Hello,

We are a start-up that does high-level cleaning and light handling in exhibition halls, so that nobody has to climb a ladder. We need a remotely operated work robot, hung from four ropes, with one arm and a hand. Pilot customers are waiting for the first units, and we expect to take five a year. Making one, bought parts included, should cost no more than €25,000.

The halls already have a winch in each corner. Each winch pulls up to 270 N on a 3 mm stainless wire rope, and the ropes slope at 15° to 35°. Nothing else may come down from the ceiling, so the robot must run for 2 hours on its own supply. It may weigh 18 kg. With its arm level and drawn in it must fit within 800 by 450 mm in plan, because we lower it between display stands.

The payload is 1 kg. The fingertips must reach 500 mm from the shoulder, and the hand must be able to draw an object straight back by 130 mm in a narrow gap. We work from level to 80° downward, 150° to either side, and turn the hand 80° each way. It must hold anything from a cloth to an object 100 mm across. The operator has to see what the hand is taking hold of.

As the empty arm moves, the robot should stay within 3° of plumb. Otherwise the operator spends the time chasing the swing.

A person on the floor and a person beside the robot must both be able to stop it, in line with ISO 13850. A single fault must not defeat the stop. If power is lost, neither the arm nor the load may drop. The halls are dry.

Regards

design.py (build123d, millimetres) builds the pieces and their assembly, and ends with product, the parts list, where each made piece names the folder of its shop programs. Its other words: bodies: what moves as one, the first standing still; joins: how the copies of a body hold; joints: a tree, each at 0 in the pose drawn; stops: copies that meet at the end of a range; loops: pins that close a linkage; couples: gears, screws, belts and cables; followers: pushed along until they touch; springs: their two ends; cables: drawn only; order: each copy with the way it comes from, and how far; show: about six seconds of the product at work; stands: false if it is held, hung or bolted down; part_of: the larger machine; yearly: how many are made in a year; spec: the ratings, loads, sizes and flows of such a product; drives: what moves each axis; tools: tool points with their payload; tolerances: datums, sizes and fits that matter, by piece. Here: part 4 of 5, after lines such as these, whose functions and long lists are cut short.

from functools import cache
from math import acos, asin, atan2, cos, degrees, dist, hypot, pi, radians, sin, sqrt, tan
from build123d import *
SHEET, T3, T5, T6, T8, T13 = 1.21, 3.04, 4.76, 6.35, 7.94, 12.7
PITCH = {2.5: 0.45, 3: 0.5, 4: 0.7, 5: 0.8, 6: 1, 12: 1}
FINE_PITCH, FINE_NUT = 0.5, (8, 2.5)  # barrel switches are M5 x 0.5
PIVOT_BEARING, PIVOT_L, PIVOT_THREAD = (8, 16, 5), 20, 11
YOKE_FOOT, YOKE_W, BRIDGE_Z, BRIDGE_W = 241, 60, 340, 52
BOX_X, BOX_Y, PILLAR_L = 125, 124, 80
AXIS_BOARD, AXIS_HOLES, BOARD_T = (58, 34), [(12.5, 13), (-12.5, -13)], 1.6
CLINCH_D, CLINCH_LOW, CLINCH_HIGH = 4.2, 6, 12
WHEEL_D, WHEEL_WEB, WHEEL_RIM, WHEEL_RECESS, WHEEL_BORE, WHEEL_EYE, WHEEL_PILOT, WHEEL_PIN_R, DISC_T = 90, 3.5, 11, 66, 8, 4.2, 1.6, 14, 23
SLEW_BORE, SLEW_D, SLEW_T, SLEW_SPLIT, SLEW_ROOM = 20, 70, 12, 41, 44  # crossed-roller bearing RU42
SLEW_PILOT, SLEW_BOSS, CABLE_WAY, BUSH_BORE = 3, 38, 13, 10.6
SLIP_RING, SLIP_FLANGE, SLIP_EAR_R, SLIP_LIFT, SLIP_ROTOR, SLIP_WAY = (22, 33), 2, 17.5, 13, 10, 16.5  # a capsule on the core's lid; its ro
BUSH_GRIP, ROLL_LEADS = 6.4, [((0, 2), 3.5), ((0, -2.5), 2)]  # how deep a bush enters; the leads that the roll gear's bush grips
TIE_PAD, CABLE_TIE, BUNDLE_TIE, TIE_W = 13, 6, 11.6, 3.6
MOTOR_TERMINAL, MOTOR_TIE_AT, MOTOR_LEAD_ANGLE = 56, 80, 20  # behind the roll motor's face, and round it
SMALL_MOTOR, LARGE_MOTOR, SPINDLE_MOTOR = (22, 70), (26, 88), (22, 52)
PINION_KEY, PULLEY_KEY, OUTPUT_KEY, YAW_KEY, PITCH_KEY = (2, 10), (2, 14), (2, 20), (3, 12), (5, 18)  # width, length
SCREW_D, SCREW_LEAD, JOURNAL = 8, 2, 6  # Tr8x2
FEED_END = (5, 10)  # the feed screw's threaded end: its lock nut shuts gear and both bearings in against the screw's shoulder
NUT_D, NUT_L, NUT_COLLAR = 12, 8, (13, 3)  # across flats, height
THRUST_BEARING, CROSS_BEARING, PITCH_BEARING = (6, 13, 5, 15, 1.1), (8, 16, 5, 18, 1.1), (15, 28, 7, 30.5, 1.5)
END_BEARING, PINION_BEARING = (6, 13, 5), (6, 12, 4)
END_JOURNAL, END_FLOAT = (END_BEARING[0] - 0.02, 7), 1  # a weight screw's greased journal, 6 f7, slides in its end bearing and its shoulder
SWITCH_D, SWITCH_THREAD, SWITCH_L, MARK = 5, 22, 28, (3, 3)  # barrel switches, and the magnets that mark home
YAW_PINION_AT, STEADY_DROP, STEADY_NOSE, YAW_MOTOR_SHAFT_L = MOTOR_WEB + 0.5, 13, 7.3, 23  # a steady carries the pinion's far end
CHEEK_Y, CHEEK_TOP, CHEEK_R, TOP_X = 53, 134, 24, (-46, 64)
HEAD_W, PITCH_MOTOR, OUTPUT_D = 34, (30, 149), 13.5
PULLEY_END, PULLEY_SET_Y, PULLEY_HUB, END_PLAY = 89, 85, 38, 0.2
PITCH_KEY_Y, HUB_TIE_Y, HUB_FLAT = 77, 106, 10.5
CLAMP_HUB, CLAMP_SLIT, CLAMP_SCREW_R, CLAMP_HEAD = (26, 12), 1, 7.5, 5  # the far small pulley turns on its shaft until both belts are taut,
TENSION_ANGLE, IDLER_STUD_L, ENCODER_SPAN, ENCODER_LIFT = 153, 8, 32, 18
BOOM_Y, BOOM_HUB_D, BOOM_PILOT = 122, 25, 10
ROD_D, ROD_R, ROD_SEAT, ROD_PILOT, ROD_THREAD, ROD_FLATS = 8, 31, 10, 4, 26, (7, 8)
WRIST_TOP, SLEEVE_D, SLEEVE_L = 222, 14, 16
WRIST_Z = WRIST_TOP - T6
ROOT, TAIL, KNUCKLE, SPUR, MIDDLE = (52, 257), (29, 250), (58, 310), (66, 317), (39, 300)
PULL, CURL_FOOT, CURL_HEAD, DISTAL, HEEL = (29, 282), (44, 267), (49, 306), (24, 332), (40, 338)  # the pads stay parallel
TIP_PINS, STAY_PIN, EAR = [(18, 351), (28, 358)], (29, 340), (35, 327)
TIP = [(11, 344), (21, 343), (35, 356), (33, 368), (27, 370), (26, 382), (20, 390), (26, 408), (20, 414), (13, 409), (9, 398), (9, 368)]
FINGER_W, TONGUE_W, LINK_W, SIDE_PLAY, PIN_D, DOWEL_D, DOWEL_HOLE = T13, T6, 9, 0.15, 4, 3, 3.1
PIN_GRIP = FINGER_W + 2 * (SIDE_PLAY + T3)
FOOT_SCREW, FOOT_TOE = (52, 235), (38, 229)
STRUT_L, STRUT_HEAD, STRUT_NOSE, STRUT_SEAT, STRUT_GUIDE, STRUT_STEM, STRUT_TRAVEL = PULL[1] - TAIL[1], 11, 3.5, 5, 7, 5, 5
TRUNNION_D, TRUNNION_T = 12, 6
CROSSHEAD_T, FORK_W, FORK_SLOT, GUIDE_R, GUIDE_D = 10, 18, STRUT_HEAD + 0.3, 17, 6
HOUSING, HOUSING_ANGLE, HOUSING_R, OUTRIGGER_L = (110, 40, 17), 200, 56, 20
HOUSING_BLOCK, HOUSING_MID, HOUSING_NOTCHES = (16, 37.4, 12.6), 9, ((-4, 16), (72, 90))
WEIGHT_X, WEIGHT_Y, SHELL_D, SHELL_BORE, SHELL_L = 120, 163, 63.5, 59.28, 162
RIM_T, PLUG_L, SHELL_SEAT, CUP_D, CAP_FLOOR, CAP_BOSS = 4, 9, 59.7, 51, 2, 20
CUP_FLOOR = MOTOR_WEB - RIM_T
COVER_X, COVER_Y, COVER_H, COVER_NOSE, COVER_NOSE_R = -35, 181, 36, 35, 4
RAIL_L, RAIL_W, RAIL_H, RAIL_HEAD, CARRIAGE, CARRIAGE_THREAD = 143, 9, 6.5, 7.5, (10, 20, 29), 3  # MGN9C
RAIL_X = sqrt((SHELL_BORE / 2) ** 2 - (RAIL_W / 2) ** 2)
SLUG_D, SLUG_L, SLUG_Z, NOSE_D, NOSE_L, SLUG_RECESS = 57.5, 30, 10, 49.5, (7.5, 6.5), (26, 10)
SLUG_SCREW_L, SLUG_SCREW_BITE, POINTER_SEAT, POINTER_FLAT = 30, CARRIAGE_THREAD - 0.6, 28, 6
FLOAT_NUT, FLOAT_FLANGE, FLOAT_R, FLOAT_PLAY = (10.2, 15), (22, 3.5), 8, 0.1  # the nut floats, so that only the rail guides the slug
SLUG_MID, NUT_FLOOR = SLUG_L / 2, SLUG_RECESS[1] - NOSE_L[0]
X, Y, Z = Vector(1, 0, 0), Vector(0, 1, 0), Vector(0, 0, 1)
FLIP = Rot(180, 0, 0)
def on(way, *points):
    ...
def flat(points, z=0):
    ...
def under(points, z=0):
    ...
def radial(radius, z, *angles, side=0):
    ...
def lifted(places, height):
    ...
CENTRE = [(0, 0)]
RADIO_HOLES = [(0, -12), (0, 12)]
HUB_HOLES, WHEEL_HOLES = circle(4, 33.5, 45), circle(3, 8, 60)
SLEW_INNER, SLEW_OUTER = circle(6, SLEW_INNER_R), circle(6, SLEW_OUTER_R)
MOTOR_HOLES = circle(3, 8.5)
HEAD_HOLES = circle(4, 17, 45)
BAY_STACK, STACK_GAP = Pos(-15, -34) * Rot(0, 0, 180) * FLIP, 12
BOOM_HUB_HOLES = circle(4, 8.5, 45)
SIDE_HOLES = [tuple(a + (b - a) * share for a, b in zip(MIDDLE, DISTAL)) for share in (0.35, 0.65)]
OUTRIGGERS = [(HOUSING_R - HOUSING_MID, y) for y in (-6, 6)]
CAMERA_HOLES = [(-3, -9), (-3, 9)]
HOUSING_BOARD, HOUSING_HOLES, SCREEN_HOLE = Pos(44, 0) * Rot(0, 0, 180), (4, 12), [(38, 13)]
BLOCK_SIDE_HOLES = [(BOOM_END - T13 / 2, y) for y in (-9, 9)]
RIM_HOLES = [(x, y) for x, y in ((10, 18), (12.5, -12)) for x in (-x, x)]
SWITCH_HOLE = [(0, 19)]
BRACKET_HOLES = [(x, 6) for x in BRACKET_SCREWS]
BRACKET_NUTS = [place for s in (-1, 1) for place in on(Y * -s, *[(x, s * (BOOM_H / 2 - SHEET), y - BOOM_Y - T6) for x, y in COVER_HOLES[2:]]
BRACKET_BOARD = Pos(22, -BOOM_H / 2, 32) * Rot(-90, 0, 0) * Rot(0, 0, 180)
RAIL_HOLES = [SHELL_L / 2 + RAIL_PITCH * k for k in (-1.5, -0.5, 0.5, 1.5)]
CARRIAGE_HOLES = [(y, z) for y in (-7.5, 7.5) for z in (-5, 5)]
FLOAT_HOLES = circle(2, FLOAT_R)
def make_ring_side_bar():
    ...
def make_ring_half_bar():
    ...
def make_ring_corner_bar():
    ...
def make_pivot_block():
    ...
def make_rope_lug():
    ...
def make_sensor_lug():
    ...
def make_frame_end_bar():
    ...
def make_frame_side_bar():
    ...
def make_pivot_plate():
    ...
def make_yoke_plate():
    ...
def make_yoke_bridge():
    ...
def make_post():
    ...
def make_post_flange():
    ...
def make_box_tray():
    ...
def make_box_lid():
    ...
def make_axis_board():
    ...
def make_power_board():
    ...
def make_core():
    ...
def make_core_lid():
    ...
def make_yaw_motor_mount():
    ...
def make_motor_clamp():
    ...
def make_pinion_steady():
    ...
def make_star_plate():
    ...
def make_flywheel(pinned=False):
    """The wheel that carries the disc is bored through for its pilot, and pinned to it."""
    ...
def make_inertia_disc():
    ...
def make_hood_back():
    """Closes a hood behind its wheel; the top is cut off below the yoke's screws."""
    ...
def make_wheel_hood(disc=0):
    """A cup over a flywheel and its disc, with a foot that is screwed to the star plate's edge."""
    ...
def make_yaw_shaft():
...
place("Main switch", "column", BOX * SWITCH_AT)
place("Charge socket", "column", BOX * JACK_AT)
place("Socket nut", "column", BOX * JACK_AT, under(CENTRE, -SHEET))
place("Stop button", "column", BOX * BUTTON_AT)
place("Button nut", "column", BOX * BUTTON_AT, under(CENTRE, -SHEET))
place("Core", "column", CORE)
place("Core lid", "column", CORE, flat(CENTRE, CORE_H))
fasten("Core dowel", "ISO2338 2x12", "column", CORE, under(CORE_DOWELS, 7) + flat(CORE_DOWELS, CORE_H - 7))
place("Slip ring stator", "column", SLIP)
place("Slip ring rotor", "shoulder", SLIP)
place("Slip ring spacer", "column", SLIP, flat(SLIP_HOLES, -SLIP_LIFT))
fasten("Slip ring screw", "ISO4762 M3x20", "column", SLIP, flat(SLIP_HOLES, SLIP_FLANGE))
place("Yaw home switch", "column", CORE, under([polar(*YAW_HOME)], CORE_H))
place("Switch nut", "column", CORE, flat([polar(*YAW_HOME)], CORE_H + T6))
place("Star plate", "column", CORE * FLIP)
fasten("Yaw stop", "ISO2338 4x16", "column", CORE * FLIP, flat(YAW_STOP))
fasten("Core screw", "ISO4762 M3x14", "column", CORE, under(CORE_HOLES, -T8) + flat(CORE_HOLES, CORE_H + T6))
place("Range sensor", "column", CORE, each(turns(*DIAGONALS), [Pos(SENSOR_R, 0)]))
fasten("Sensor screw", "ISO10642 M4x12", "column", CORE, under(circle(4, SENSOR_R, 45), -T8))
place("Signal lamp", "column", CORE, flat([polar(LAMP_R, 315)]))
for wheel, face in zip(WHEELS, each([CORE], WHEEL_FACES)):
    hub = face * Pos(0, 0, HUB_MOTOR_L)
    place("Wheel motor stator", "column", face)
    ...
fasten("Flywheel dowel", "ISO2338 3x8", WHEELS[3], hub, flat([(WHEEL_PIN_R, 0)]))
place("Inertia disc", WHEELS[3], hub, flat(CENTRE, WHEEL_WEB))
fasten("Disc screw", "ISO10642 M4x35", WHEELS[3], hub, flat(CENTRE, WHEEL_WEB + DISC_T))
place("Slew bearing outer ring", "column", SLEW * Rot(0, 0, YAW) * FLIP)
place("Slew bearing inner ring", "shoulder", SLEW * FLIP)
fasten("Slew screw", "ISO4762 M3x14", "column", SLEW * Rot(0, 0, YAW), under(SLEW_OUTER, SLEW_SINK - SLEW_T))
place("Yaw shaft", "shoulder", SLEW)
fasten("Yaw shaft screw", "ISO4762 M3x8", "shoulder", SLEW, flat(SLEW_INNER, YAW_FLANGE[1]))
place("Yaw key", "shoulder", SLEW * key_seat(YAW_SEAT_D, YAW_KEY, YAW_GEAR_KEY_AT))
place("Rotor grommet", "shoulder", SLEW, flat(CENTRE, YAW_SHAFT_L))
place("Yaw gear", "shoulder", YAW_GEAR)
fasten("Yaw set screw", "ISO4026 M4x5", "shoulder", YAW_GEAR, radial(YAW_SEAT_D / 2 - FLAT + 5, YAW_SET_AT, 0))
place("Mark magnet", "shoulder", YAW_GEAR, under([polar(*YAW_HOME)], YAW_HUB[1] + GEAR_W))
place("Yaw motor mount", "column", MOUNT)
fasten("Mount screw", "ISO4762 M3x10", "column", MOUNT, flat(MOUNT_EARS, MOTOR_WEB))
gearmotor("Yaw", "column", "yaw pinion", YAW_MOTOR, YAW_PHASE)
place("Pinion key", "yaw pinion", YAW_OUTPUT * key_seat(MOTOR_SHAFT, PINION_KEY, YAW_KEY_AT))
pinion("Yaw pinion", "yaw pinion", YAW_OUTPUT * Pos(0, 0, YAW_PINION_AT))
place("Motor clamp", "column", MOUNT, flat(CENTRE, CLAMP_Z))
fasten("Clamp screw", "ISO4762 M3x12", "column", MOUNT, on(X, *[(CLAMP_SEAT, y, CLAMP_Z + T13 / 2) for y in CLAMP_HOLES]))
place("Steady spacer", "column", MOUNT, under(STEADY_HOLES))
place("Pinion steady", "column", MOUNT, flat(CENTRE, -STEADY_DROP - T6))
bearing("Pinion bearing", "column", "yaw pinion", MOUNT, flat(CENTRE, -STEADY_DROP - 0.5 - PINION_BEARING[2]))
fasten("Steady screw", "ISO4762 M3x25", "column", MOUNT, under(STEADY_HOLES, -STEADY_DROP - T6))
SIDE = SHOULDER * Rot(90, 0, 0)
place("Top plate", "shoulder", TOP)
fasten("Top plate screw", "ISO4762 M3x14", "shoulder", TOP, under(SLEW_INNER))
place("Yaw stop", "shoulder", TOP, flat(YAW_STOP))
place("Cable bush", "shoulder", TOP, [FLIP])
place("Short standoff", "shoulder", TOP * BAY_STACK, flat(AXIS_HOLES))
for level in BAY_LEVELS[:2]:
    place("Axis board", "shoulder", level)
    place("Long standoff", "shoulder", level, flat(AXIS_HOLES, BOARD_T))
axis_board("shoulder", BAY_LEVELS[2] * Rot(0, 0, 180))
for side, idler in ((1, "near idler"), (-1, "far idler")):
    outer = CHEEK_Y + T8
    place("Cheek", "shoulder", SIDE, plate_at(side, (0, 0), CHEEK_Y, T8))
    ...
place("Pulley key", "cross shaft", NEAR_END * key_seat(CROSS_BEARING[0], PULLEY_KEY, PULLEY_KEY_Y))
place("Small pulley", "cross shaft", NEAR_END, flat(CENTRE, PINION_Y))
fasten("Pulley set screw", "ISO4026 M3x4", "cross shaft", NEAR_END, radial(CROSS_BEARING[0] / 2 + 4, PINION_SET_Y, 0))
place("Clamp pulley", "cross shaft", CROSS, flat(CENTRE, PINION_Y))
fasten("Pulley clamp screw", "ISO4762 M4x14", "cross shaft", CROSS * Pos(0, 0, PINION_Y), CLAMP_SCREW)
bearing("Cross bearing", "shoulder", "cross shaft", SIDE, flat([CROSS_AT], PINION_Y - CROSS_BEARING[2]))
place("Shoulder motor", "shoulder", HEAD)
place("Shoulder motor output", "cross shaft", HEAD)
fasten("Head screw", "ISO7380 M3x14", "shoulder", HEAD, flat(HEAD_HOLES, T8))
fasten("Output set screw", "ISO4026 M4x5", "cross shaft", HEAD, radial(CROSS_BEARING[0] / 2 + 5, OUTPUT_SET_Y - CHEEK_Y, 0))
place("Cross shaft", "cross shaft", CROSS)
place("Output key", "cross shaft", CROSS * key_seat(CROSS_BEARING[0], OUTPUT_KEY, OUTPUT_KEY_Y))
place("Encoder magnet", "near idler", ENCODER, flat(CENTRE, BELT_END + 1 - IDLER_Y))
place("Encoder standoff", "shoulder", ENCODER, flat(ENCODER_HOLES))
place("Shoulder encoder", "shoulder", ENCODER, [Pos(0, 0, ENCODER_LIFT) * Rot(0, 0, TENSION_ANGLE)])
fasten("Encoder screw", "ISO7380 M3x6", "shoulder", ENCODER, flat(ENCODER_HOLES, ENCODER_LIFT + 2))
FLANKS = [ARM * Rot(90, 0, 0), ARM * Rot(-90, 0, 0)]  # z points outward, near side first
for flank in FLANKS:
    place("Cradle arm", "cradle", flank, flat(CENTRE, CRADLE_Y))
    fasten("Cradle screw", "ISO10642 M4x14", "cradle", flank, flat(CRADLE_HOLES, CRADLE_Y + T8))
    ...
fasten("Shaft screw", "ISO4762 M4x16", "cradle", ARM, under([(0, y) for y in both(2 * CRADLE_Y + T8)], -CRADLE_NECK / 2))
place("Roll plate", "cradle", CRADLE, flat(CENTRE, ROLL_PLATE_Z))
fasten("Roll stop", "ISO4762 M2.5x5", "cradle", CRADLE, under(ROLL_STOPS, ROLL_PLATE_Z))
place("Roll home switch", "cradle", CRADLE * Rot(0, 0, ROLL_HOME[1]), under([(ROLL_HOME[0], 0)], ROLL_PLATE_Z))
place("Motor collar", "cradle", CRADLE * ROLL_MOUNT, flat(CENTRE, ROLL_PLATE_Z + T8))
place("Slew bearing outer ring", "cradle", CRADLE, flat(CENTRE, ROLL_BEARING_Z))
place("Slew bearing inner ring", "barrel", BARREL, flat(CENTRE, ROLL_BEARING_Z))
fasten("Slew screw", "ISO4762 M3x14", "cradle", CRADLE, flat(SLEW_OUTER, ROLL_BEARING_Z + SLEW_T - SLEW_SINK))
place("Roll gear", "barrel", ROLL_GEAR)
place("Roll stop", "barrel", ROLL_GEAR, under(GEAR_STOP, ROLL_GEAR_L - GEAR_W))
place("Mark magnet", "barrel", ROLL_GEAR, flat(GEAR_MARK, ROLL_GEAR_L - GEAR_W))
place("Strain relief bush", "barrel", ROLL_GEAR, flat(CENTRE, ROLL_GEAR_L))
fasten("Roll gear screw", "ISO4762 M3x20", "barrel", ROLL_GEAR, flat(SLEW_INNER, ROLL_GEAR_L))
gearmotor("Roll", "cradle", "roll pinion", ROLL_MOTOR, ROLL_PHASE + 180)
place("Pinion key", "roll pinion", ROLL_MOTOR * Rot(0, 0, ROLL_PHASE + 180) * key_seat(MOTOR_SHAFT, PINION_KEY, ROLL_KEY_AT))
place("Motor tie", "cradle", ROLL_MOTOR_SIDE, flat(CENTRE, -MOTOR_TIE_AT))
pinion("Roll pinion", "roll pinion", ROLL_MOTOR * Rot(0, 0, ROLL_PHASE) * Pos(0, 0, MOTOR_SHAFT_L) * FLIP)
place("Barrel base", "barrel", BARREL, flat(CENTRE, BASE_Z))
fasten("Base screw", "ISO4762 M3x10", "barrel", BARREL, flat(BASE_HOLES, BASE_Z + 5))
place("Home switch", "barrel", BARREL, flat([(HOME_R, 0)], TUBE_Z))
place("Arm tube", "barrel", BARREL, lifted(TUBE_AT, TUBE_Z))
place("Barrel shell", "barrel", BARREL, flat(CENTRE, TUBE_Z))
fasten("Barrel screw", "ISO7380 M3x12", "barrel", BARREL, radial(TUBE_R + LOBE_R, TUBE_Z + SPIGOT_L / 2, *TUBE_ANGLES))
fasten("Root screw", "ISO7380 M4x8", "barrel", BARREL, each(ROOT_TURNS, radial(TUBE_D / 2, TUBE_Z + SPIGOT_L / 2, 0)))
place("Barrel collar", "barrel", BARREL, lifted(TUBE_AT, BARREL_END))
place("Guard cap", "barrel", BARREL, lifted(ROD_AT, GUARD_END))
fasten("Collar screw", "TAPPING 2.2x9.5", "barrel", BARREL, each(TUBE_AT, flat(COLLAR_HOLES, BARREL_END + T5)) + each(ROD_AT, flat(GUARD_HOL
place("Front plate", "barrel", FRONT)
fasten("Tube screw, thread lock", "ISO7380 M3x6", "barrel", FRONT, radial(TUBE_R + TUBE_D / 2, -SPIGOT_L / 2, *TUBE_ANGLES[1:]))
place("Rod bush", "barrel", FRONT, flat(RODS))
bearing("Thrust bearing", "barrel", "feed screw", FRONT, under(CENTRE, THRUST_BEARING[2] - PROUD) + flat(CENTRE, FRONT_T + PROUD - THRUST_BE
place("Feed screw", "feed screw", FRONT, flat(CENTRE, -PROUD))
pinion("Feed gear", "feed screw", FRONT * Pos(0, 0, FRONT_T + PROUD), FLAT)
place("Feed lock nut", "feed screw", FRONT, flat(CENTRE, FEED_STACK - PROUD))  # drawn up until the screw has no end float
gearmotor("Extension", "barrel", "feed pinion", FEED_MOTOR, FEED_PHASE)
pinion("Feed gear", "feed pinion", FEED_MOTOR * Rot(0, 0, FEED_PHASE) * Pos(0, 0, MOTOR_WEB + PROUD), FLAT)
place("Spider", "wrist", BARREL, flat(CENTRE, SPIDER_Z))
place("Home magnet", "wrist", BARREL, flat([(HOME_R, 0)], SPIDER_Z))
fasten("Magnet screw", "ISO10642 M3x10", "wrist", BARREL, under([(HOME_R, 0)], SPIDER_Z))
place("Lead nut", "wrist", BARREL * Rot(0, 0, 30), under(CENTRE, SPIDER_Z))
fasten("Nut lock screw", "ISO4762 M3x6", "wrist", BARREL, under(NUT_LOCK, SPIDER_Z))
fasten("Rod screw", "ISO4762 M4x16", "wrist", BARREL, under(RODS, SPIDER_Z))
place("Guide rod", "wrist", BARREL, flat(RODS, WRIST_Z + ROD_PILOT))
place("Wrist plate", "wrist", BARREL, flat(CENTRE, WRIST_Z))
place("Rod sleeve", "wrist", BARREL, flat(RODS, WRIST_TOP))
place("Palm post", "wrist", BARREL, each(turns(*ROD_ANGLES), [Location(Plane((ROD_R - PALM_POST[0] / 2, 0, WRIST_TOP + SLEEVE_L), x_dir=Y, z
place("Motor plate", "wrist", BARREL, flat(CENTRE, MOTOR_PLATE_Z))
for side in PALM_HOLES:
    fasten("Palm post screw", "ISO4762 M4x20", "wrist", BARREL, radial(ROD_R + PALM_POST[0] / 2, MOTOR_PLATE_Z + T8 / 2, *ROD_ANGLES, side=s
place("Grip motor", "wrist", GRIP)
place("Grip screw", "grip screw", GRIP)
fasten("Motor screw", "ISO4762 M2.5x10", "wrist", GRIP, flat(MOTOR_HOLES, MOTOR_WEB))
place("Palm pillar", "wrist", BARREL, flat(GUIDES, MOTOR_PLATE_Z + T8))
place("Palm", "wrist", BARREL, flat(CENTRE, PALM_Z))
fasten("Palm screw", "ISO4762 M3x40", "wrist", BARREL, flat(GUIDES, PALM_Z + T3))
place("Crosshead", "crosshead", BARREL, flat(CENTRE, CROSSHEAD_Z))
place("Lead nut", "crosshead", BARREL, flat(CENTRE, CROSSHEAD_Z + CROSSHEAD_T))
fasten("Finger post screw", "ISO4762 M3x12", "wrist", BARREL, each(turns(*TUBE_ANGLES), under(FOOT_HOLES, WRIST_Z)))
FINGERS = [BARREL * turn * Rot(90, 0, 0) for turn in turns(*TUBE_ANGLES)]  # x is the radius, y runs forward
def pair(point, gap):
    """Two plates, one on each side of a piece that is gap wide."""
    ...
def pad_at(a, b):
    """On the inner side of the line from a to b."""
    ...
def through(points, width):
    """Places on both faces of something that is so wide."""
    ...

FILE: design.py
for n, finger in enumerate(FINGERS, 1):
    strut = finger * Pos(*PULL) * Rot(90, 0, 0)
    place("Finger post", "wrist", finger, flat([ROOT]))
    place("Finger foot", "wrist", finger, flat([FOOT_SCREW], FINGER_W / 2) + flat([FOOT_SCREW], -FINGER_W / 2 - T3))
    fasten("Foot screw", "ISO7380 M3x8", "wrist", finger, through([FOOT_SCREW], FINGER_W + 2 * T3))
    place("Proximal finger link", f"proximal {n}", finger, pair(ROOT, FINGER_W))
    place("Strut", f"strut {n}", strut)
    place("Finger spring", f"strut {n}", strut, flat(CENTRE, STRUT_SEAT))
    place("Strut screw", f"strut {n}", strut, flat(CENTRE, STRUT_L + TRUNNION_T / 2))
    place("Trunnion", f"trunnion {n}", finger, flat([TAIL]))
    fasten("Strut dowel", f"ISO2338 3x{FORK_W}", "crosshead", finger, flat([PULL], -FORK_W / 2))
    place("Curl link", f"curl link {n}", finger, pair(CURL_FOOT, TONGUE_W))
    fasten("Link dowel", "ISO2338 3x12", f"curl link {n}", finger, flat([CURL_FOOT, CURL_HEAD], -6))
    place("Middle phalanx", f"middle {n}", finger, flat([MIDDLE], -T6 / 2))
    place("Phalanx side", f"middle {n}", finger, flat([MIDDLE], T6 / 2) + flat([MIDDLE], -T6 / 2 - T3))
    fasten("Phalanx screw", "ISO7380 M2.5x6", f"middle {n}", finger, through(SIDE_HOLES, T6 + 2 * T3))
    fasten("Ear screw", "ISO7380 M2.5x3", f"middle {n}", finger, through([EAR], T6))
    place("Pad plate", f"middle {n}", finger, lifted([pad_at(MIDDLE, DISTAL)], LINK_W / 2))
    place("Finger pad", f"middle {n}", finger, lifted([pad_at(MIDDLE, DISTAL)], LINK_W / 2 + SHEET))
    place("Tip link", f"tip link {n}", finger, flat([SPUR], -FINGER_W / 2))
    place("Distal finger plate", f"distal {n}", finger, pair(DISTAL, FINGER_W))
    place("Fingertip", f"distal {n}", finger, flat([DISTAL]))
    place("Finger pad", f"distal {n}", finger, [pad_at(TIP[-1], TIP[-2])])
    for body, points in ((f"proximal {n}", [KNUCKLE, ROOT, MIDDLE, SPUR]), (f"distal {n}", [STAY_PIN, DISTAL, HEEL, *TIP_PINS])):
        place("Knuckle spacer", body, finger, flat(points[:1], -FINGER_W / 2 - SIDE_PLAY))
        place("Finger pin", body, finger, flat(points, PIN_GRIP / 2))
        place("Finger pin screw", body, finger, under(points, -PIN_GRIP / 2))
HOUSING_END = WRIST_Z - OUTRIGGER_L - T3
HOUSING_FRAME = BARREL * HOUSING_TURN * Pos(HOUSING_R, 0, HOUSING_END - HOUSING[0]) * Rot(0, -90, 0)
place("Hand housing", "wrist", HOUSING_FRAME)
place("Outrigger", "wrist", BARREL * HOUSING_TURN, under(OUTRIGGERS, WRIST_Z))
place("Housing plate", "wrist", BARREL * HOUSING_TURN, under([(HOUSING_R - HOUSING_MID, 0)], HOUSING_END + T3))
place("Housing block", "wrist", BARREL * HOUSING_TURN, under([(HOUSING_R - HOUSING_MID, 0)], HOUSING_END))
fasten("Outrigger screw", "ISO4762 M4x45", "wrist", BARREL * HOUSING_TURN, under(OUTRIGGERS, HOUSING_END - HOUSING_BLOCK[0]))
fasten("Housing screw", "ISO7380 M3x6", "wrist", HOUSING_FRAME, HOUSING_SCREWS)
place("Clinch standoff", "wrist", HOUSING_FRAME * HOUSING_BOARD, flat(AXIS_HOLES))
axis_board("wrist", HOUSING_FRAME * HOUSING_BOARD * Pos(0, 0, CLINCH_LOW))
place("Camera spacer", "wrist", BARREL * CAMERA_AT, flat(CAMERA_HOLES, WRIST_TOP))
place("Camera", "wrist", BARREL * CAMERA_AT, flat(CENTRE, WRIST_TOP + OUTRIGGER_L))
fasten("Camera screw", "ISO4762 M3x35", "wrist", BARREL * CAMERA_AT, under(CAMERA_HOLES, WRIST_Z))
GUARD = HOUSING_FRAME * Location(Plane((113, -31, 9), z_dir=(9, 0, -4)))
place("Cable guard", "wrist", GUARD)

# Booms: the far one is the near one turned over, but for shell, rail and slug, which keep the rail below
BOOMS = ["near", "far"]
for boom, flank, sign in zip(BOOMS, FLANKS, (-1, 1)):
    level = ARM * Pos(WEIGHT_X, sign * WEIGHT_Y) * Rot(0, 90, 0)  # z points back, x down
    mount = level * Rot(0, 0, 90 + 90 * sign)
    shell = level if sign < 0 else level * Pos(0, 0, SHELL_L) * FLIP
    cover = flank * Pos(0, 0, COVER_Y) * FLIP
    place("Boom plate", "cradle", flank, under(CENTRE, BOOM_Y + T6))
    fasten("Boom screw", "ISO4762 M4x16", "cradle", flank, flat(BOOM_HUB_HOLES, BOOM_Y + T6))
    place("Boom block", "cradle", mount, flat(CENTRE, -RIM_T - T13))
    fasten("Block screw", "ISO10642 M4x14", "cradle", flank, under(BLOCK_SIDE_HOLES, BOOM_Y))
    place("Weight flange", "cradle", mount)
    fasten("Flange screw", "ISO10642 M3x16", "cradle", mount, flat(RIM_HOLES, CUP_FLOOR))
    place("Weight motor", "cradle", mount, flat(CENTRE, -RIM_T))
    place("Weight screw", f"{boom} screw", mount, flat(CENTRE, -RIM_T))
    fasten("Motor screw", "ISO4762 M2.5x10", "cradle", mount, flat(MOTOR_HOLES, CUP_FLOOR))
    place("Weight switch", "cradle", mount, flat(SWITCH_HOLE, CUP_FLOOR - 0.3))
    place("Switch nut", "cradle", mount, under(SWITCH_HOLE, -RIM_T - T13))
    place("Weight shell", "cradle", shell)
    fasten("Shell screw", "ISO10642 M3x6", "cradle", level, SHELL_SCREWS)
    place("Rail screw", "cradle", level, RAIL_SCREWS)
    place("Weight cap", "cradle", level, under(CENTRE, SHELL_L))
    bearing("End bearing", "cradle", f"{boom} screw", level, flat(CENTRE, SHELL_L - PLUG_L))
    place("Weight rail", "cradle", level, [Pos(RAIL_X, 0, SHELL_L / 2)])
    slug = level * Pos(0, 0, SLUG_Z)
    place("Weight carriage", f"{boom} weight", slug, [Pos(RAIL_X, 0, SLUG_MID)])
    place("Slug", f"{boom} weight", slug)
    place("Floating nut", f"{boom} weight", slug, flat(CENTRE, NUT_FLOOR))
    place("Float screw", f"{boom} weight", slug, under(FLOAT_HOLES, NUT_FLOOR))
    fasten("Slug screw", f"ISO4762 M3x{SLUG_SCREW_L}", f"{boom} weight", slug, SLUG_SCREWS)
    fasten("Pointer", "ISO4762 M2.5x5", f"{boom} weight", slug, radial(POINTER_SEAT, SLUG_MID, -90 * sign))
    place("Boom cover", "cradle", cover)
    fasten("Cover screw", "ISO7380 M3x5", "cradle", cover, COVER_SCREWS)
    bracket = flank * Pos(0, 0, BOOM_Y + T6)
    place("Board bracket", "cradle", bracket)
    fasten("Bracket screw", "ISO7380 M3x6", "cradle", bracket, flat(BRACKET_HOLES, SHEET))
    place("Clinch nut", "cradle", bracket, BRACKET_NUTS)
    place("Clinch standoff", "cradle", bracket * BRACKET_BOARD, flat(AXIS_HOLES))
    axis_board("cradle", bracket * BRACKET_BOARD * Pos(0, 0, CLINCH_LOW))

# The screen of the hand's lead is bonded to the housing; its drain wire is left out
place("Clinch nut", "wrist", HOUSING_FRAME, flat(SCREEN_HOLE, SHEET))
fasten("Screen screw", "ISO7380 M3x4", "wrist", HOUSING_FRAME, under(SCREEN_HOLE))

# Each loop that flexes is held at both ends, which takes its pull off the plugs: by these ties, whose x runs with the cable, by the roll motor's tie,
# by the roll gear's bush or by the tilt sensor's strain relief
place("Bundle tie", "shoulder", SIDE, [Pos(-17, 63, -CHEEK_Y) * Rot(0, 0, 245)])
place("Cable tie", "shoulder", SIDE, [Pos(38, 71, CHEEK_Y) * FLIP * Rot(0, 0, 65), Pos(-33, 90, CHEEK_Y + T8) * Rot(0, 0, 280)])
place("Cable tie", "wrist", HOUSING_FRAME, [Pos(58, -HOUSING[1] / 2, 10) * Rot(90, 0, 0)])
for flank in FLANKS:
    place("Cable tie", "cradle", flank, [Location(Plane((-HUB_FLAT, 0, HUB_TIE_Y), x_dir=Z, z_dir=-X))])
place("Cable tie", "column", COLUMN, [Pos(17, 26, BRIDGE_Z) * FLIP * Rot(0, 0, -45)])


def standard(name):
    return fastener(FASTENERS[name])


def copies(name, piece):
    return [spot * piece for spot in AT[name]]


if __name__ == "__main__":
    assembly = Compound(children=[
        *copies("Ring side bar", make_ring_side_bar()),  # Ring side bar
        *copies("Ring corner bar", make_ring_corner_bar()),  # Ring corner bar
        *copies("Ring half bar", make_ring_half_bar()),  # Ring half bar
        *copies("Pivot block", make_pivot_block()),  # Pivot block
        *copies("Rope lug", make_rope_lug()),  # Rope lug
        *copies("Sensor lug", make_sensor_lug()),  # Sensor lug
        *copies("Ring tilt sensor", make_tilt_sensor()),  # Ring tilt sensor
        *copies("Tilt sensor screw", standard("Tilt sensor screw")),  # Tilt sensor screw
        *copies("Gimbal bearing outer ring", make_outer_ring(*PIVOT_BEARING)),  # Gimbal bearing outer ring
        *copies("Gimbal bearing inner ring", make_inner_ring(*PIVOT_BEARING)),  # Gimbal bearing inner ring
        *copies("Shackle bow", make_shackle_bow()),  # Shackle bow
        *copies("Shackle pin", make_shackle_pin()),  # Shackle pin
        *copies("Rope", make_rope_end()),  # Rope
        *copies("Rope clip", make_rope_clip()),  # Rope clip
        *copies("Rope sleeve", make_rope_sleeve()),  # Rope sleeve
        *copies("Frame end bar", make_frame_end_bar()),  # Frame end bar
        *copies("Pivot plate", make_pivot_plate()),  # Pivot plate
        *copies("Frame screw", standard("Frame screw")),  # Frame screw
        *copies("Pivot plate screw", standard("Pivot plate screw")),  # Pivot plate screw
        *copies("Pivot screw", make_pivot_screw()),  # Pivot screw
        *copies("Pivot nut", make_plain_nut(6)),  # Pivot nut
        *copies("Stop pin", make_stop_pin()),  # Stop pin
        *copies("Frame side bar", make_frame_side_bar()),  # Frame side bar
        *copies("Yoke plate", make_yoke_plate()),  # Yoke plate
        *copies("Yoke screw", standard("Yoke screw")),  # Yoke screw
        *copies("Bridge screw", standard("Bridge screw")),  # Bridge screw
        *copies("Yoke bridge", make_yoke_bridge()),  # Yoke bridge
        *copies("Post", make_post()),  # Post
        *copies("Post flange", make_post_flange()),  # Post flange
        *copies("Post liner", make_post_liner()),  # Post liner
        *copies("Post screw", standard("Post screw")),  # Post screw
        *copies("Box tray", make_box_tray()),  # Box tray
        *copies("Floor screw", standard("Floor screw")),  # Floor screw
        *copies("Box pillar", make_standoff(PILLAR_L, 0)),  # Box pillar
        *copies("Box lid", make_box_lid()),  # Box lid
        *copies("Box screw", standard("Box screw")),  # Box screw
        *copies("Radio", make_radio()),  # Radio
        *copies("Stop receiver", make_radio()),  # Stop receiver
        *copies("Stop transmitter", make_radio()),  # Stop transmitter
        *copies("Radio screw", standard("Radio screw")),  # Radio screw
        *copies("Tall clinch standoff", sleeve(3, CLINCH_D, CLINCH_HIGH)),  # Tall clinch standoff
        *copies("Battery stud", turned((0, 0), (3, 0), (3, 10), (0, 10))),  # Battery stud
        *copies("Battery", make_battery()),  # Battery
        *copies("Battery nut", make_lock_nut(3)),  # Battery nut
        *copies("Power board", make_power_board()),  # Power board
        *copies("Controller", make_computer()),  # Controller
        *copies("Deck screw", standard("Deck screw")),  # Deck screw
        *copies("Axis board", make_axis_board()),  # Axis board
        *copies("Board screw", standard("Board screw")),  # Board screw
        *copies("Main switch", make_main_switch()),  # Main switch
        *copies("Charge socket", make_charge_socket()),  # Charge socket
        *copies("Socket nut", make_plain_nut(8)),  # Socket nut
        *copies("Stop button", make_stop_button()),  # Stop button
        *copies("Button nut", make_plain_nut(16)),  # Button nut
        *copies("Core", make_core()),  # Core
        *copies("Core lid", make_core_lid()),  # Core lid
        *copies("Core dowel", standard("Core dowel")),  # Core dowel
        *copies("Yaw home switch", make_barrel_switch()),  # Yaw home switch
        *copies("Mark magnet", turned((0, 0), (MARK[0], 0), MARK, (0, MARK[1]))),  # Mark magnet
        *copies("Cable bush", make_cable_bush((CENTRE[0], BUSH_BORE))),  # Cable bush
        *copies("Rotor grommet", make_cable_bush((CENTRE[0], SLIP_ROTOR - 0.3))),  # Rotor grommet
        *copies("Strain relief bush", make_cable_bush(*ROLL_LEADS)),  # Strain relief bush
        *copies("Slip ring stator", make_slip_stator()),  # Slip ring stator
        *copies("Slip ring rotor", make_slip_rotor()),  # Slip ring rotor
        *copies("Slip ring spacer", sleeve(3.2, 6, SLIP_LIFT)),  # Slip ring spacer
        *copies("Slip ring screw", standard("Slip ring screw")),  # Slip ring screw
        *copies("Star plate", make_star_plate()),  # Star plate
        *copies("Yaw stop", standard("Yaw stop")),  # Yaw stop
        *copies("Core screw", standard("Core screw")),  # Core screw
        *copies("Range sensor", make_range_sensor()),  # Range sensor
        *copies("Sensor screw", standard("Sensor screw")),  # Sensor screw
        *copies("Signal lamp", make_signal_lamp()),  # Signal lamp
        *copies("Wheel motor stator", make_wheel_stator()),  # Wheel motor stator
        *copies("Wheel motor screw", standard("Wheel motor screw")),  # Wheel motor screw
        *copies("Wheel motor rotor", make_wheel_rotor()),  # Wheel motor rotor
        *copies("Flywheel", make_flywheel()),  # Flywheel
        *copies("Pinned flywheel", make_flywheel(True)),  # Pinned flywheel
        *copies("Flywheel screw", standard("Flywheel screw")),  # Flywheel screw
        *copies("Flywheel dowel", standard("Flywheel dowel")),  # Flywheel dowel
        *copies("Inertia disc", make_inertia_disc()),  # Inertia disc
        *copies("Disc screw", standard("Disc screw")),  # Disc screw
        *copies("Hood back plate", make_hood_back()),  # Hood back plate
        *copies("Wheel hood", make_wheel_hood()),  # Wheel hood
        *copies("Deep wheel hood", make_wheel_hood(DISC_T)),  # Deep wheel hood
        *copies("Hood screw", standard("Hood screw")),  # Hood screw
        *copies("Slew bearing outer ring", make_slew_outer()),  # Slew bearing outer ring
        *copies("Slew bearing inner ring", make_slew_inner()),  # Slew bearing inner ring
        *copies("Slew screw", standard("Slew screw")),  # Slew screw
        *copies("Yaw shaft", make_yaw_shaft()),  # Yaw shaft
        *copies("Yaw shaft screw", standard("Yaw shaft screw")),  # Yaw shaft screw
        *copies("Yaw key", make_key(*YAW_KEY)),  # Yaw key
        *copies("Yaw gear", make_yaw_gear()),  # Yaw gear
        *copies("Yaw set screw", standard("Yaw set screw")),  # Yaw set screw
        *copies("Yaw motor mount", make_yaw_motor_mount()),  # Yaw motor mount
        *copies("Mount screw", standard("Mount screw")),  # Mount screw
        *copies("Yaw motor", make_gearmotor(*SMALL_MOTOR)),  # Yaw motor
        *copies("Yaw motor shaft", make_motor_shaft(YAW_MOTOR_SHAFT_L, YAW_KEY_AT)),  # Yaw motor shaft
        *copies("Motor screw", standard("Motor screw")),  # Motor screw
        *copies("Yaw pinion", make_yaw_pinion()),  # Yaw pinion
        *copies("Pinion key", make_key(*PINION_KEY)),  # Pinion key
        *copies("Motor clamp", make_motor_clamp()),  # Motor clamp
        *copies("Clamp screw", standard("Clamp screw")),  # Clamp screw
        *copies("Steady spacer", sleeve(3.2, 6, STEADY_DROP)),  # Steady spacer
        *copies("Pinion steady", make_pinion_steady()),  # Pinion steady
        *copies("Pinion bearing outer ring", make_outer_ring(*PINION_BEARING)),  # Pinion bearing outer ring
        *copies("Pinion bearing inner ring", make_inner_ring(*PINION_BEARING)),  # Pinion bearing inner ring
        *copies("Steady screw", standard("Steady screw")),  # Steady screw
        *copies("Pinion set screw", standard("Pinion set screw")),  # Pinion set screw
        *copies("Top plate", make_top_plate()),  # Top plate
        *copies("Top plate screw", standard("Top plate screw")),  # Top plate screw
        *copies("Short standoff", make_standoff(CLINCH_LOW)),  # Short standoff
        *copies("Long standoff", make_standoff(STACK_GAP)),  # Long standoff
        *copies("Cheek", make_cheek()),  # Cheek
        *copies("Cheek screw", standard("Cheek screw")),  # Cheek screw
        *copies("Cheek dowel", standard("Cheek dowel")),  # Cheek dowel
        *copies("Shoulder stop", standard("Shoulder stop")),  # Shoulder stop
        *copies("Pitch bearing outer ring", make_outer_ring(*PITCH_BEARING)),  # Pitch bearing outer ring
        *copies("Pitch bearing inner ring", make_inner_ring(*PITCH_BEARING)),  # Pitch bearing inner ring
        *copies("Tensioner plate", make_tensioner_plate()),  # Tensioner plate
        *copies("Tensioner screw", standard("Tensioner screw")),  # Tensioner screw

        *copies("Idler stud", make_idler_stud()),  # Idler stud
        *copies("Idler nut", make_plain_nut(5)),  # Idler nut
        *copies("Idler wheel", make_idler_wheel()),  # Idler wheel
        *copies("Belt", make_belt()),  # Belt
        *copies("Small pulley", make_small_pulley()),  # Small pulley
        *copies("Pulley set screw", standard("Pulley set screw")),  # Pulley set screw
        *copies("Clamp pulley", make_clamp_pulley()),  # Clamp pulley
        *copies("Pulley clamp screw", standard("Pulley clamp screw")),  # Pulley clamp screw
        *copies("Cross bearing outer ring", make_outer_ring(*CROSS_BEARING)),  # Cross bearing outer ring
        *copies("Cross bearing inner ring", make_inner_ring(*CROSS_BEARING)),  # Cross bearing inner ring
        *copies("Shoulder motor", make_shoulder_motor()),  # Shoulder motor
        *copies("Shoulder motor output", make_shoulder_output()),  # Shoulder motor output
        *copies("Head screw", standard("Head screw")),  # Head screw
        *copies("Output set screw", standard("Output set screw")),  # Output set screw
        *copies("Cross shaft", make_cross_shaft()),  # Cross shaft
        *copies("Output key", make_key(*OUTPUT_KEY)),  # Output key
        *copies("Pulley key", make_key(*PULLEY_KEY)),  # Pulley key
        *copies("Encoder magnet", turned((0, 0), (6, 0), (6, 1.5), (0, 1.5))),  # Encoder magnet
        *copies("Encoder standoff", make_standoff(ENCODER_LIFT, 4)),  # Encoder standoff
        *copies("Shoulder encoder", make_shoulder_encoder()),  # Shoulder encoder
        *copies("Encoder screw", standard("Encoder screw")),  # Encoder screw
        *copies("Cradle arm", make_cradle_arm()),  # Cradle arm
        *copies("Cradle screw", standard("Cradle screw")),  # Cradle screw
        *copies("Pitch shaft", make_pitch_shaft()),  # Pitch shaft
        *copies("Large pulley", make_large_pulley()),  # Large pulley
        *copies("Pitch key", make_key(*PITCH_KEY)),  # Pitch key
        *copies("Hub set screw", standard("Hub set screw")),  # Hub set screw
        *copies("Shaft screw", standard("Shaft screw")),  # Shaft screw
        *copies("Roll plate", make_roll_plate()),  # Roll plate
        *copies("Roll stop", standard("Roll stop")),  # Roll stop
        *copies("Roll home switch", make_hall_switch(2)),  # Roll home switch
        *copies("Motor collar", make_motor_collar()),  # Motor collar
        *copies("Roll gear", make_roll_gear()),  # Roll gear
        *copies("Roll gear screw", standard("Roll gear screw")),  # Roll gear screw
        *copies("Roll motor", make_gearmotor(*LARGE_MOTOR, MOTOR_TERMINAL)),  # Roll motor
        *copies("Roll motor shaft", make_motor_shaft(key_at=ROLL_KEY_AT)),  # Roll motor shaft
        *copies("Roll pinion", make_roll_pinion()),  # Roll pinion
        *copies("Barrel base", make_barrel_base()),  # Barrel base
        *copies("Base screw", standard("Base screw")),  # Base screw
        *copies("Home switch", make_hall_switch()),  # Home switch
        *copies("Arm tube", make_arm_tube()),  # Arm tube
        *copies("Barrel shell", make_barrel_shell()),  # Barrel shell
        *copies("Barrel screw", standard("Barrel screw")),  # Barrel screw
        *copies("Root screw", standard("Root screw")),  # Root screw
        *copies("Barrel collar", make_barrel_collar()),  # Barrel collar
        *copies("Guard cap", make_guard_cap()),  # Guard cap
        *copies("Collar screw", standard("Collar screw")),  # Collar screw
        *copies("Front plate", make_front_plate()),  # Front plate
        *copies("Tube screw, thread lock", standard("Tube screw, thread lock")),  # Tube screw, thread lock
        *copies("Rod bush", make_rod_bush()),  # Rod bush
        *copies("Thrust bearing outer ring", make_outer_ring(*THRUST_BEARING)),  # Thrust bearing outer ring
        *copies("Thrust bearing inner ring", make_inner_ring(*THRUST_BEARING)),  # Thrust bearing inner ring
        *copies("Feed screw", make_feed_screw()),  # Feed screw
        *copies("Feed gear", make_feed_gear()),  # Feed gear
        *copies("Feed lock nut", make_lock_nut(FEED_END[0])),  # Feed lock nut
        *copies("Extension motor", make_gearmotor(*SMALL_MOTOR)),  # Extension motor
        *copies("Extension motor shaft", make_motor_shaft()),  # Extension motor shaft
        *copies("Spider", make_spider()),  # Spider
        *copies("Home magnet", make_home_magnet()),  # Home magnet
        *copies("Magnet screw", standard("Magnet screw")),  # Magnet screw
        *copies("Nut lock screw", standard("Nut lock screw")),  # Nut lock screw
        *copies("Lead nut", make_lead_nut()),  # Lead nut
        *copies("Rod screw", standard("Rod screw")),  # Rod screw
        *copies("Guide rod", make_guide_rod()),  # Guide rod
        *copies("Wrist plate", make_wrist_plate()),  # Wrist plate
        *copies("Rod sleeve", make_rod_sleeve()),  # Rod sleeve
        *copies("Palm post", make_palm_post()),  # Palm post
        *copies("Motor plate", make_motor_plate()),  # Motor plate
        *copies("Palm post screw", standard("Palm post screw")),  # Palm post screw
        *copies("Grip motor", make_gearmotor(*SPINDLE_MOTOR)),  # Grip motor
        *copies("Grip screw", make_spindle(GRIP_SCREW_L)),  # Grip screw
        *copies("Palm pillar", make_palm_pillar()),  # Palm pillar
        *copies("Palm", make_palm()),  # Palm
        *copies("Palm screw", standard("Palm screw")),  # Palm screw
        *copies("Crosshead", make_crosshead()),  # Crosshead
        *copies("Finger post screw", standard("Finger post screw")),  # Finger post screw
        *copies("Finger post", make_finger_post()),  # Finger post
        *copies("Finger foot", make_finger_foot()),  # Finger foot
        *copies("Foot screw", standard("Foot screw")),  # Foot screw
        *copies("Proximal finger link", make_proximal_link()),  # Proximal finger link
        *copies("Knuckle spacer", sleeve(PIN_D + 0.1, 6, FINGER_W + 2 * SIDE_PLAY)),  # Knuckle spacer
        *copies("Strut", make_strut()),  # Strut
        *copies("Finger spring", make_finger_spring()),  # Finger spring
        *copies("Trunnion", make_trunnion()),  # Trunnion
        *copies("Strut screw", make_finger_pin_screw()),  # Strut screw
        *copies("Strut dowel", standard("Strut dowel")),  # Strut dowel
        *copies("Curl link", make_curl_link()),  # Curl link
        *copies("Middle phalanx", make_middle_phalanx()),  # Middle phalanx
        *copies("Phalanx side", make_phalanx_side()),  # Phalanx side
        *copies("Phalanx screw", standard("Phalanx screw")),  # Phalanx screw
        *copies("Ear screw", standard("Ear screw")),  # Ear screw
        *copies("Pad plate", make_pad_plate()),  # Pad plate
        *copies("Finger pad", make_finger_pad()),  # Finger pad
        *copies("Tip link", make_tip_link()),  # Tip link
        *copies("Distal finger plate", make_distal_plate()),  # Distal finger plate
        *copies("Fingertip", make_fingertip()),  # Fingertip
        *copies("Link dowel", standard("Link dowel")),  # Link dowel
        *copies("Finger pin", make_finger_pin()),  # Finger pin
        *copies("Finger pin screw", make_finger_pin_screw()),  # Finger pin screw
        *copies("Hand housing", make_hand_housing()),  # Hand housing
        *copies("Outrigger", sleeve(4.3, 8, OUTRIGGER_L)),  # Outrigger
        *copies("Housing plate", make_housing_plate()),  # Housing plate
        *copies("Housing block", make_housing_block()),  # Housing block
        *copies("Outrigger screw", standard("Outrigger screw")),  # Outrigger screw
        *copies("Housing screw", standard("Housing screw")),  # Housing screw
        *copies("Screen screw", standard("Screen screw")),  # Screen screw
        *copies("Clinch standoff", sleeve(3, CLINCH_D, CLINCH_LOW)),  # Clinch standoff
        *copies("Camera spacer", sleeve(3.2, 6, OUTRIGGER_L)),  # Camera spacer
        *copies("Camera", make_camera()),  # Camera
        *copies("Cable guard", make_cable_guard()),  # Cable guard
        *copies("Camera screw", standard("Camera screw")),  # Camera screw
        *copies("Boom plate", make_boom_plate()),  # Boom plate
        *copies("Boom screw", standard("Boom screw")),  # Boom screw
        *copies("Boom block", make_boom_block()),  # Boom block
        *copies("Block screw", standard("Block screw")),  # Block screw
        *copies("Weight flange", make_weight_flange()),  # Weight flange
        *copies("Flange screw", standard("Flange screw")),  # Flange screw
        *copies("Weight motor", make_gearmotor(*SPINDLE_MOTOR)),  # Weight motor
        *copies("Weight screw", make_spindle(WEIGHT_SCREW_L, *END_JOURNAL)),  # Weight screw
        *copies("Weight switch", make_barrel_switch()),  # Weight switch
        *copies("Switch nut", make_plain_nut(SWITCH_D, FINE_NUT)),  # Switch nut
        *copies("Weight shell", make_weight_shell()),  # Weight shell
        *copies("Shell screw", standard("Shell screw")),  # Shell screw
        *copies("Rail screw", make_rail_screw()),  # Rail screw
        *copies("Weight cap", make_weight_cap()),  # Weight cap
        *copies("End bearing outer ring", make_outer_ring(*END_BEARING)),  # End bearing outer ring
        *copies("End bearing inner ring", make_inner_ring(*END_BEARING)),  # End bearing inner ring
        *copies("Weight rail", make_rail()),  # Weight rail
        *copies("Weight carriage", make_carriage()),  # Weight carriage
        *copies("Slug", make_slug()),  # Slug
        *copies("Floating nut", make_floating_nut()),  # Floating nut
        *copies("Float screw", make_float_screw()),  # Float screw
        *copies("Slug screw", standard("Slug screw")),  # Slug screw
        *copies("Pointer", standard("Pointer")),  # Pointer
        *copies("Board bracket", make_board_bracket()),  # Board bracket
        *copies("Bracket screw", standard("Bracket screw")),  # Bracket screw
        *copies("Clinch nut", make_clinch_nut()),  # Clinch nut
        *copies("Boom cover", make_boom_cover()),  # Boom cover
        *copies("Cover screw", standard("Cover screw")),  # Cover screw
        *copies("Bundle tie", make_tie_mount(BUNDLE_TIE)),  # Bundle tie
        *copies("Cable tie", make_tie_mount(CABLE_TIE)),  # Cable tie
        *copies("Motor tie", make_motor_tie()),  # Motor tie
    ])


# ---- Pieces

def made(material, finish, *names):
    return {name: {"folder": name.lower().replace(" ", "_"), "material": material, "finish": finish} for name in names}


def bought(description, material, finish, grams=None, threads=()):
    return {"bought": description, "material": material, "finish": finish, **({"grams": grams} if grams else {}), **({"threads": list(threads)} if threads else {})}


def point(frame, *at):
    return [round(v, 9) for v in (frame * Pos(*at)).position]


def heading(frame, way, length=1):
    return [round(v * length, 12) for v in ((frame * Pos(way)).position - frame.position).normalized()]


def thread(places, d, length, male=False, pitch=None):
    """Threads of a bought part, which run from the places toward -z."""
    return [{"male": male, "d": d, "pitch": pitch or PITCH[d], "from": point(spot, 0, 0, 0), "to": point(spot, 0, 0, -length)} for spot in places]


def unit(description, grams, finishes, threads, parts):
    """The fixed and the moving part of a bought unit."""
    return {name: bought(description, STEEL, finish, mass, holes) for name, mass, finish, holes in zip(parts, grams, finishes, threads)}


def rings(name, description, grams):
    return {f"{name} {ring} ring": bought(description, "bearing steel 100Cr6", "steel", mass) for ring, mass in zip(("outer", "inner"), grams)}


def standoff(length, finish, stud=5):
    foot = thread([Pos()], 3, stud, True) if stud else thread([FLIP], 3, 8)
    return bought(f"hexagonal standoff M3 x {length}, {'male' if stud else 'female'}-female", ALU, finish, threads=foot + thread(flat(CENTRE, length), 3, min(length - 1, 8)))


ALU, STRONG_ALU, SHEET_ALU, STEEL, STAINLESS = "aluminium 6061-T6", "aluminium 7075-T6", "aluminium 5052-H32", "steel C45", "stainless steel 304"
BRIGHT, BLACK, PLASTIC = "aluminium", "black anodised", "black plastic"
MOTOR_FACE = thread(flat(MOTOR_HOLES), 2.5, 6)
BLACK_SCREWS = ("Floor screw", "Box screw", "Cover screw", "Housing screw", "Barrel screw", "Root screw")
PIECES = {
    **made(STAINLESS, "stainless steel", "Ring side bar", "Ring half bar", "Ring corner bar", "Pivot block", "Rope lug", "Sensor lug"),
    **made(ALU, BRIGHT, "Core", "Core lid", "Star plate", "Inertia disc", "Yaw motor mount", "Motor clamp", "Pinion steady", "Motor collar",
           "Tensioner plate", "Barrel collar", "Guard cap", "Front plate", "Wrist plate", "Palm post", "Finger post", "Finger foot", "Proximal finger link", "Middle phalanx", "Curl link",
           "Boom plate", "Weight flange", "Weight shell", "Weight cap", "Hood back plate"),
    **made(ALU, BLACK, "Frame end bar", "Frame side bar", "Pivot plate", "Yoke plate", "Yoke bridge", "Post", "Post flange", "Top plate", "Cheek", "Cradle arm", "Roll plate",
           "Barrel base", "Arm tube", "Rod sleeve", "Motor plate", "Palm", "Phalanx side", "Tip link", "Distal finger plate", "Housing plate", "Housing block", "Boom block"),
    **made(STRONG_ALU, BRIGHT, "Yaw shaft", "Yaw gear", "Roll gear"), **made(STRONG_ALU, BLACK, "Pitch shaft", "Crosshead", "Strut"),
    **made(SHEET_ALU, BLACK, "Box tray", "Box lid", "Hand housing", "Boom cover"), **made(SHEET_ALU, BRIGHT, "Pad plate", "Board bracket"), **made("spring steel", "steel", "Finger spring"),
    **made("stainless steel 303", "stainless steel", "Flywheel", "Pinned flywheel", "Yaw pinion", "Roll pinion", "Feed gear", "Palm pillar", "Trunnion"),
    **made("free-cutting steel 11SMnPb30", "blackened steel", "Slug"),
    **made("PA12", PLASTIC, "Barrel shell", "Fingertip", "Wheel hood", "Deep wheel hood"), **made("acetal (POM)", PLASTIC, "Spider"), **made("rubber NBR", "black rubber", "Finger pad"),
    **made("FR4", "black", "Axis board", "Power board"),
    **{name: {"bought": kind, "finish": "blackened steel" if name in BLACK_SCREWS else "stainless steel"} for name, kind in FASTENERS.items()},
    **{name: {"bought": kind} for name, kind in {
        "Gimbal bearing outer ring": "BEARING 688", "Gimbal bearing inner ring": "BEARING 688", "End bearing outer ring": "BEARING 686", "End bearing inner ring": "BEARING 686",
        "Battery nut": "ISO10511 M3", "Feed lock nut": "ISO7040 M5", "Clinch nut": "CLINCH M3", "Idler nut": "ISO4035 M5", "Pivot nut": "ISO4035 M6", "Switch nut": "ISO4035 M5x0.5", "Socket nut": "ISO4035 M8x1", "Button nut": "ISO4035 M16x1", "Main switch": "SWITCH rocker", "Charge socket": "JACK 5.5x2.1", "Encoder magnet": "MAGNET 6x1.5", "Mark magnet": "MAGNET 3x3"}.items()},
    **{name: {"bought": kind, "finish": "blackened steel"} for name, kind in {
        "Clinch standoff": f"STANDOFF M3x{CLINCH_LOW}", "Tall clinch standoff": f"STANDOFF M3x{CLINCH_HIGH}", "Battery stud": "STUD M3x10"}.items()},
    **rings("Pitch bearing", "flanged ball bearing F6902ZZ 15 x 28 x 7", (13, 6)), **rings("Cross bearing", "flanged ball bearing F688ZZ 8 x 16 x 5", (3, 1.5)),
    **rings("Thrust bearing", "flanged ball bearing F686ZZ 6 x 13 x 5", (2, 1)), **rings("Pinion bearing", "ball bearing MR126ZZ 6 x 12 x 4", (1.1, 0.6)),
    **unit("crossed-roller bearing RU42 20 x 70 x 12", (205, 85), ("steel", "steel"), ((), thread(flat(SLEW_INNER, SLEW_T), 3, SLEW_T)), parts=("Slew bearing outer ring", "Slew bearing inner ring")),
    **unit("brushless flat outer-rotor motor 60 mm, 24 V 100 W, 0.3 N m, with Hall encoder, CAN driver and socket", (150, 130), (BRIGHT, "blackened steel"),
           ((), thread(flat(WHEEL_HOLES), 3, 7.5) + thread(flat(CENTRE, WHEEL_PILOT), 4, 11)), parts=("Wheel motor stator", "Wheel motor rotor")),
    **unit("planetary gear motor 22 mm, 24 V 14 W, 231:1, with encoder", (125, 8), ("blackened steel", "steel"), (MOTOR_FACE, ()), parts=("Yaw motor", "Yaw motor shaft")),
    **unit("planetary gear motor 26 mm, 24 V 22 W, 103:1, with encoder", (200, 8), (PLASTIC, "steel"), (MOTOR_FACE, ()), parts=("Roll motor", "Roll motor shaft")),
    **unit("planetary gear motor 22 mm, 24 V 20 W, 5.3:1, with encoder", (115, 8), (PLASTIC, "steel"), (MOTOR_FACE, ()), parts=("Extension motor", "Extension motor shaft")),
    **unit("right-angle hollow-shaft gear motor 30 mm, 24 V 60 W, 100:1, 3.5 N m, with encoder and power-off brake 0.1 N m", (480, 30), (PLASTIC, "steel"),
           (thread(flat(HEAD_HOLES), 3, 7), thread(radial(9, -HEAD_W - 4, 0), 4, 5)), parts=("Shoulder motor", "Shoulder motor output")),
    **unit("spindle gear motor 22 mm, 24 V 14 W, 29:1, with encoder and lead screw Tr8x2", (100, 14), (PLASTIC, "steel"),
           (MOTOR_FACE, thread(flat(CENTRE, GRIP_SCREW_L), SCREW_D, GRIP_SCREW_L - 2, True, SCREW_LEAD)), parts=("Grip motor", "Grip screw")),
    **unit("spindle gear motor 22 mm, 24 V 14 W, 5.3:1, with encoder and lead screw Tr8x2", (95, 55), (PLASTIC, "steel"),
           (MOTOR_FACE, thread(flat(CENTRE, WEIGHT_SCREW_L), SCREW_D, WEIGHT_SCREW_L - 2, True, SCREW_LEAD)), parts=("Weight motor", "Weight screw")),
    **unit(f"profile rail MGN9, {RAIL_L} long, tapped M4 from below, with carriage MGN9C", (53, 16), ("steel", "steel"),
           (thread(on(X, *[(0, 0, z - SHELL_L / 2) for z in RAIL_HOLES]), 4, RAIL_H), thread(on(-X, *[(-CARRIAGE[0], y, z) for y, z in CARRIAGE_HOLES]), 3, CARRIAGE_THREAD)), parts=("Weight rail", "Weight carriage")),
    **unit("GT3 idler, 20 teeth, with ball bearings on an M5 stud, thread lock", (7, 10), ("steel", BRIGHT), (thread([Pos()], 5, IDLER_STUD_L, True), ()), parts=("Idler stud", "Idler wheel")),
    "Feed screw": bought("lead screw Tr8x2 with a 6 mm journal and an M5 end", STAINLESS, "steel",
                         threads=thread([Pos()], SCREW_D, FEED_SCREW_L, True, SCREW_LEAD) + thread(flat(CENTRE, FEED_JOURNAL + FEED_END[1]), *FEED_END, True)),
    "Lead nut": bought("lead nut Tr8x2, body M12x1, thread lock", "phosphor bronze", "bronze",
                       threads=thread([Pos()], NUT_D, NUT_L, True) + thread(flat(CENTRE, NUT_COLLAR[1]), SCREW_D, NUT_L + NUT_COLLAR[1], pitch=SCREW_LEAD)),
    "Guide rod": bought("hard-chromed linear shaft 8 g6 with spanner flats, one end M5, one end tapped M4", "hardened shaft steel", "chrome",
                        threads=thread(flat(CENTRE, ROD_THREAD), 5, ROD_THREAD, True) + thread(under(CENTRE, -ROD_L), 4, 10)),
    "Rod bush": bought("flanged oilless bush 8 x 12 x 30, tinned", "sintered bronze", "steel"),
    "Cross shaft": bought("rotary shaft 8 g6 x 172 with two keyways", STEEL, "steel"),
    **{name: bought(f"parallel key DIN 6885 A {width} x {width} x {length}", STEEL, "steel") for name, (width, length) in (
        ("Pinion key", PINION_KEY), ("Pulley key", PULLEY_KEY), ("Output key", OUTPUT_KEY), ("Yaw key", YAW_KEY), ("Pitch key", PITCH_KEY))},
    "Floating nut": bought("flanged lead nut Tr8x2", "phosphor bronze", "bronze", threads=thread(flat(CENTRE, FLOAT_NUT[1] - FLOAT_FLANGE[1]), SCREW_D, FLOAT_NUT[1], pitch=SCREW_LEAD)),
    "Float screw": bought("shoulder screw 3 x 3.6, M2.5, thread lock", STAINLESS, "stainless steel", threads=thread([Pos()], 2.5, 4, True)),
    "Rail screw": bought("countersunk screw ISO 14581 M4 x 8, thread lock", STAINLESS, "stainless steel", threads=thread(flat(CENTRE, -2), 4, 6, True)),
    "Large pulley": bought("timing pulley GT3, 60 teeth, bore 15 with keyway", ALU, BRIGHT, threads=thread(LARGE_SET, 4, (PULLEY_HUB - PITCH_BEARING[0]) / 2)),
    "Clamp pulley": bought("timing pulley GT3, 20 teeth, bore 8 with slit clamp hub, 8 N m", ALU, BRIGHT, threads=thread(lifted(CLAMP_SCREW, -CLAMP_HEAD - CLAMP_SLIT / 2), 4, 10)),
    "Small pulley": bought("timing pulley GT3, 20 teeth, bore 8 with keyway", ALU, BRIGHT, threads=thread(radial(8, PINION_SET_Y - PINION_Y, 0), 3, 4)),
    "Belt": bought("toothed belt GT3, 3 mm pitch, 354 long, 10 wide", "rubber CR", "black rubber"),
    "Shoulder encoder": bought("magnetic absolute encoder, 14 bit, 5 V, PWM output", "PBT-GF30", PLASTIC, 12),
    "Pivot screw": bought("shoulder screw ISO 7379 8 x 20, M6, thread lock", STAINLESS, "stainless steel", threads=thread([Pos()], 6, PIVOT_THREAD, True)),
    "Stop pin": bought("stop pin 10 x 18 with an M6 stud, thread lock", STEEL, "steel", threads=thread([Pos()], 6, 6, True)),
    "Shackle bow": bought("long D shackle 5 mm, 1.2 kN", "stainless steel 316", "stainless steel", threads=thread(on(-Y, (0, -10, 0)), 5, 5)),
    "Shackle pin": bought("shackle pin M5", "stainless steel 316", "stainless steel", threads=thread(under(CENTRE, -10.5), 5, 6.5, True)),
    "Rope": bought("wire rope 3 mm, 7x19, with a clipped eye round a thimble DIN 6899", "stainless steel 316", "stainless steel", 19),
    "Rope clip": bought("wire rope clip DIN 741, 3 mm", "stainless steel 316", "stainless steel"),
    "Rope sleeve": bought("heat-shrink sleeve, 27 long", "LDPE", PLASTIC),
    "Box pillar": standoff(PILLAR_L, BRIGHT, 0), "Short standoff": standoff(CLINCH_LOW, BRIGHT), "Long standoff": standoff(STACK_GAP, BRIGHT),
    "Encoder standoff": standoff(ENCODER_LIFT, BRIGHT, 4), "Outrigger": bought("spacer 4.3 x 8 x 20", ALU, BRIGHT),
    "Knuckle spacer": bought("spacer 4.1 x 6 x 13", ALU, BLACK), "Camera spacer": bought("spacer 3.2 x 6 x 20", ALU, BRIGHT),
    **{name: bought("spacer 3.2 x 6 x 13", ALU, BRIGHT) for name in ("Steady spacer", "Slip ring spacer")},
    "Finger pin": bought("binding post 4 x 19, tapped M3", STAINLESS, "stainless steel", threads=thread(under(CENTRE, -PIN_GRIP), 3, 7)),
    **{name: bought("binding post screw M3 x 5, thread lock", STAINLESS, "stainless steel", threads=thread([Pos()], 3, 5, True)) for name in ("Finger pin screw", "Strut screw")},
    "Battery": bought("lithium-ion battery 22.2 V 6 Ah with protection board and thermistor", "PC-ABS V0", "#1f4f9e plastic", 620),
    "Controller": bought("single-board controller, 5 V 5 W, with CAN, inertial sensor and heat sink", "FR4", "green", 70),
    "Radio": bought("radio link 2.4 GHz, 5 V 1 W, with stub antenna", "ABS", PLASTIC, 25, thread(under(RADIO_HOLES), 3, 8)),
    "Stop receiver": bought("safety radio stop receiver 868 MHz, 24 V 0.5 W, two contacts that open on stop or lost link, with stub antenna", "ABS", PLASTIC, 30, thread(under(RADIO_HOLES), 3, 8)),
    "Stop transmitter": bought("safety radio stop transmitter 434 MHz, 24 V 0.5 W, two stop inputs, with stub antenna", "ABS", PLASTIC, 30, thread(under(RADIO_HOLES), 3, 8)),
    "Stop button": bought("emergency stop button 16 mm, two NC contacts, 30 V 3 A", "PA6", "red plastic", 20, thread([Pos()], 16, 10, True, 1)),
    "Range sensor": bought("time-of-flight range sensor, 5 V 0.1 W", ALU, BLACK, 8, thread([FLIP], 4, 5.5)),
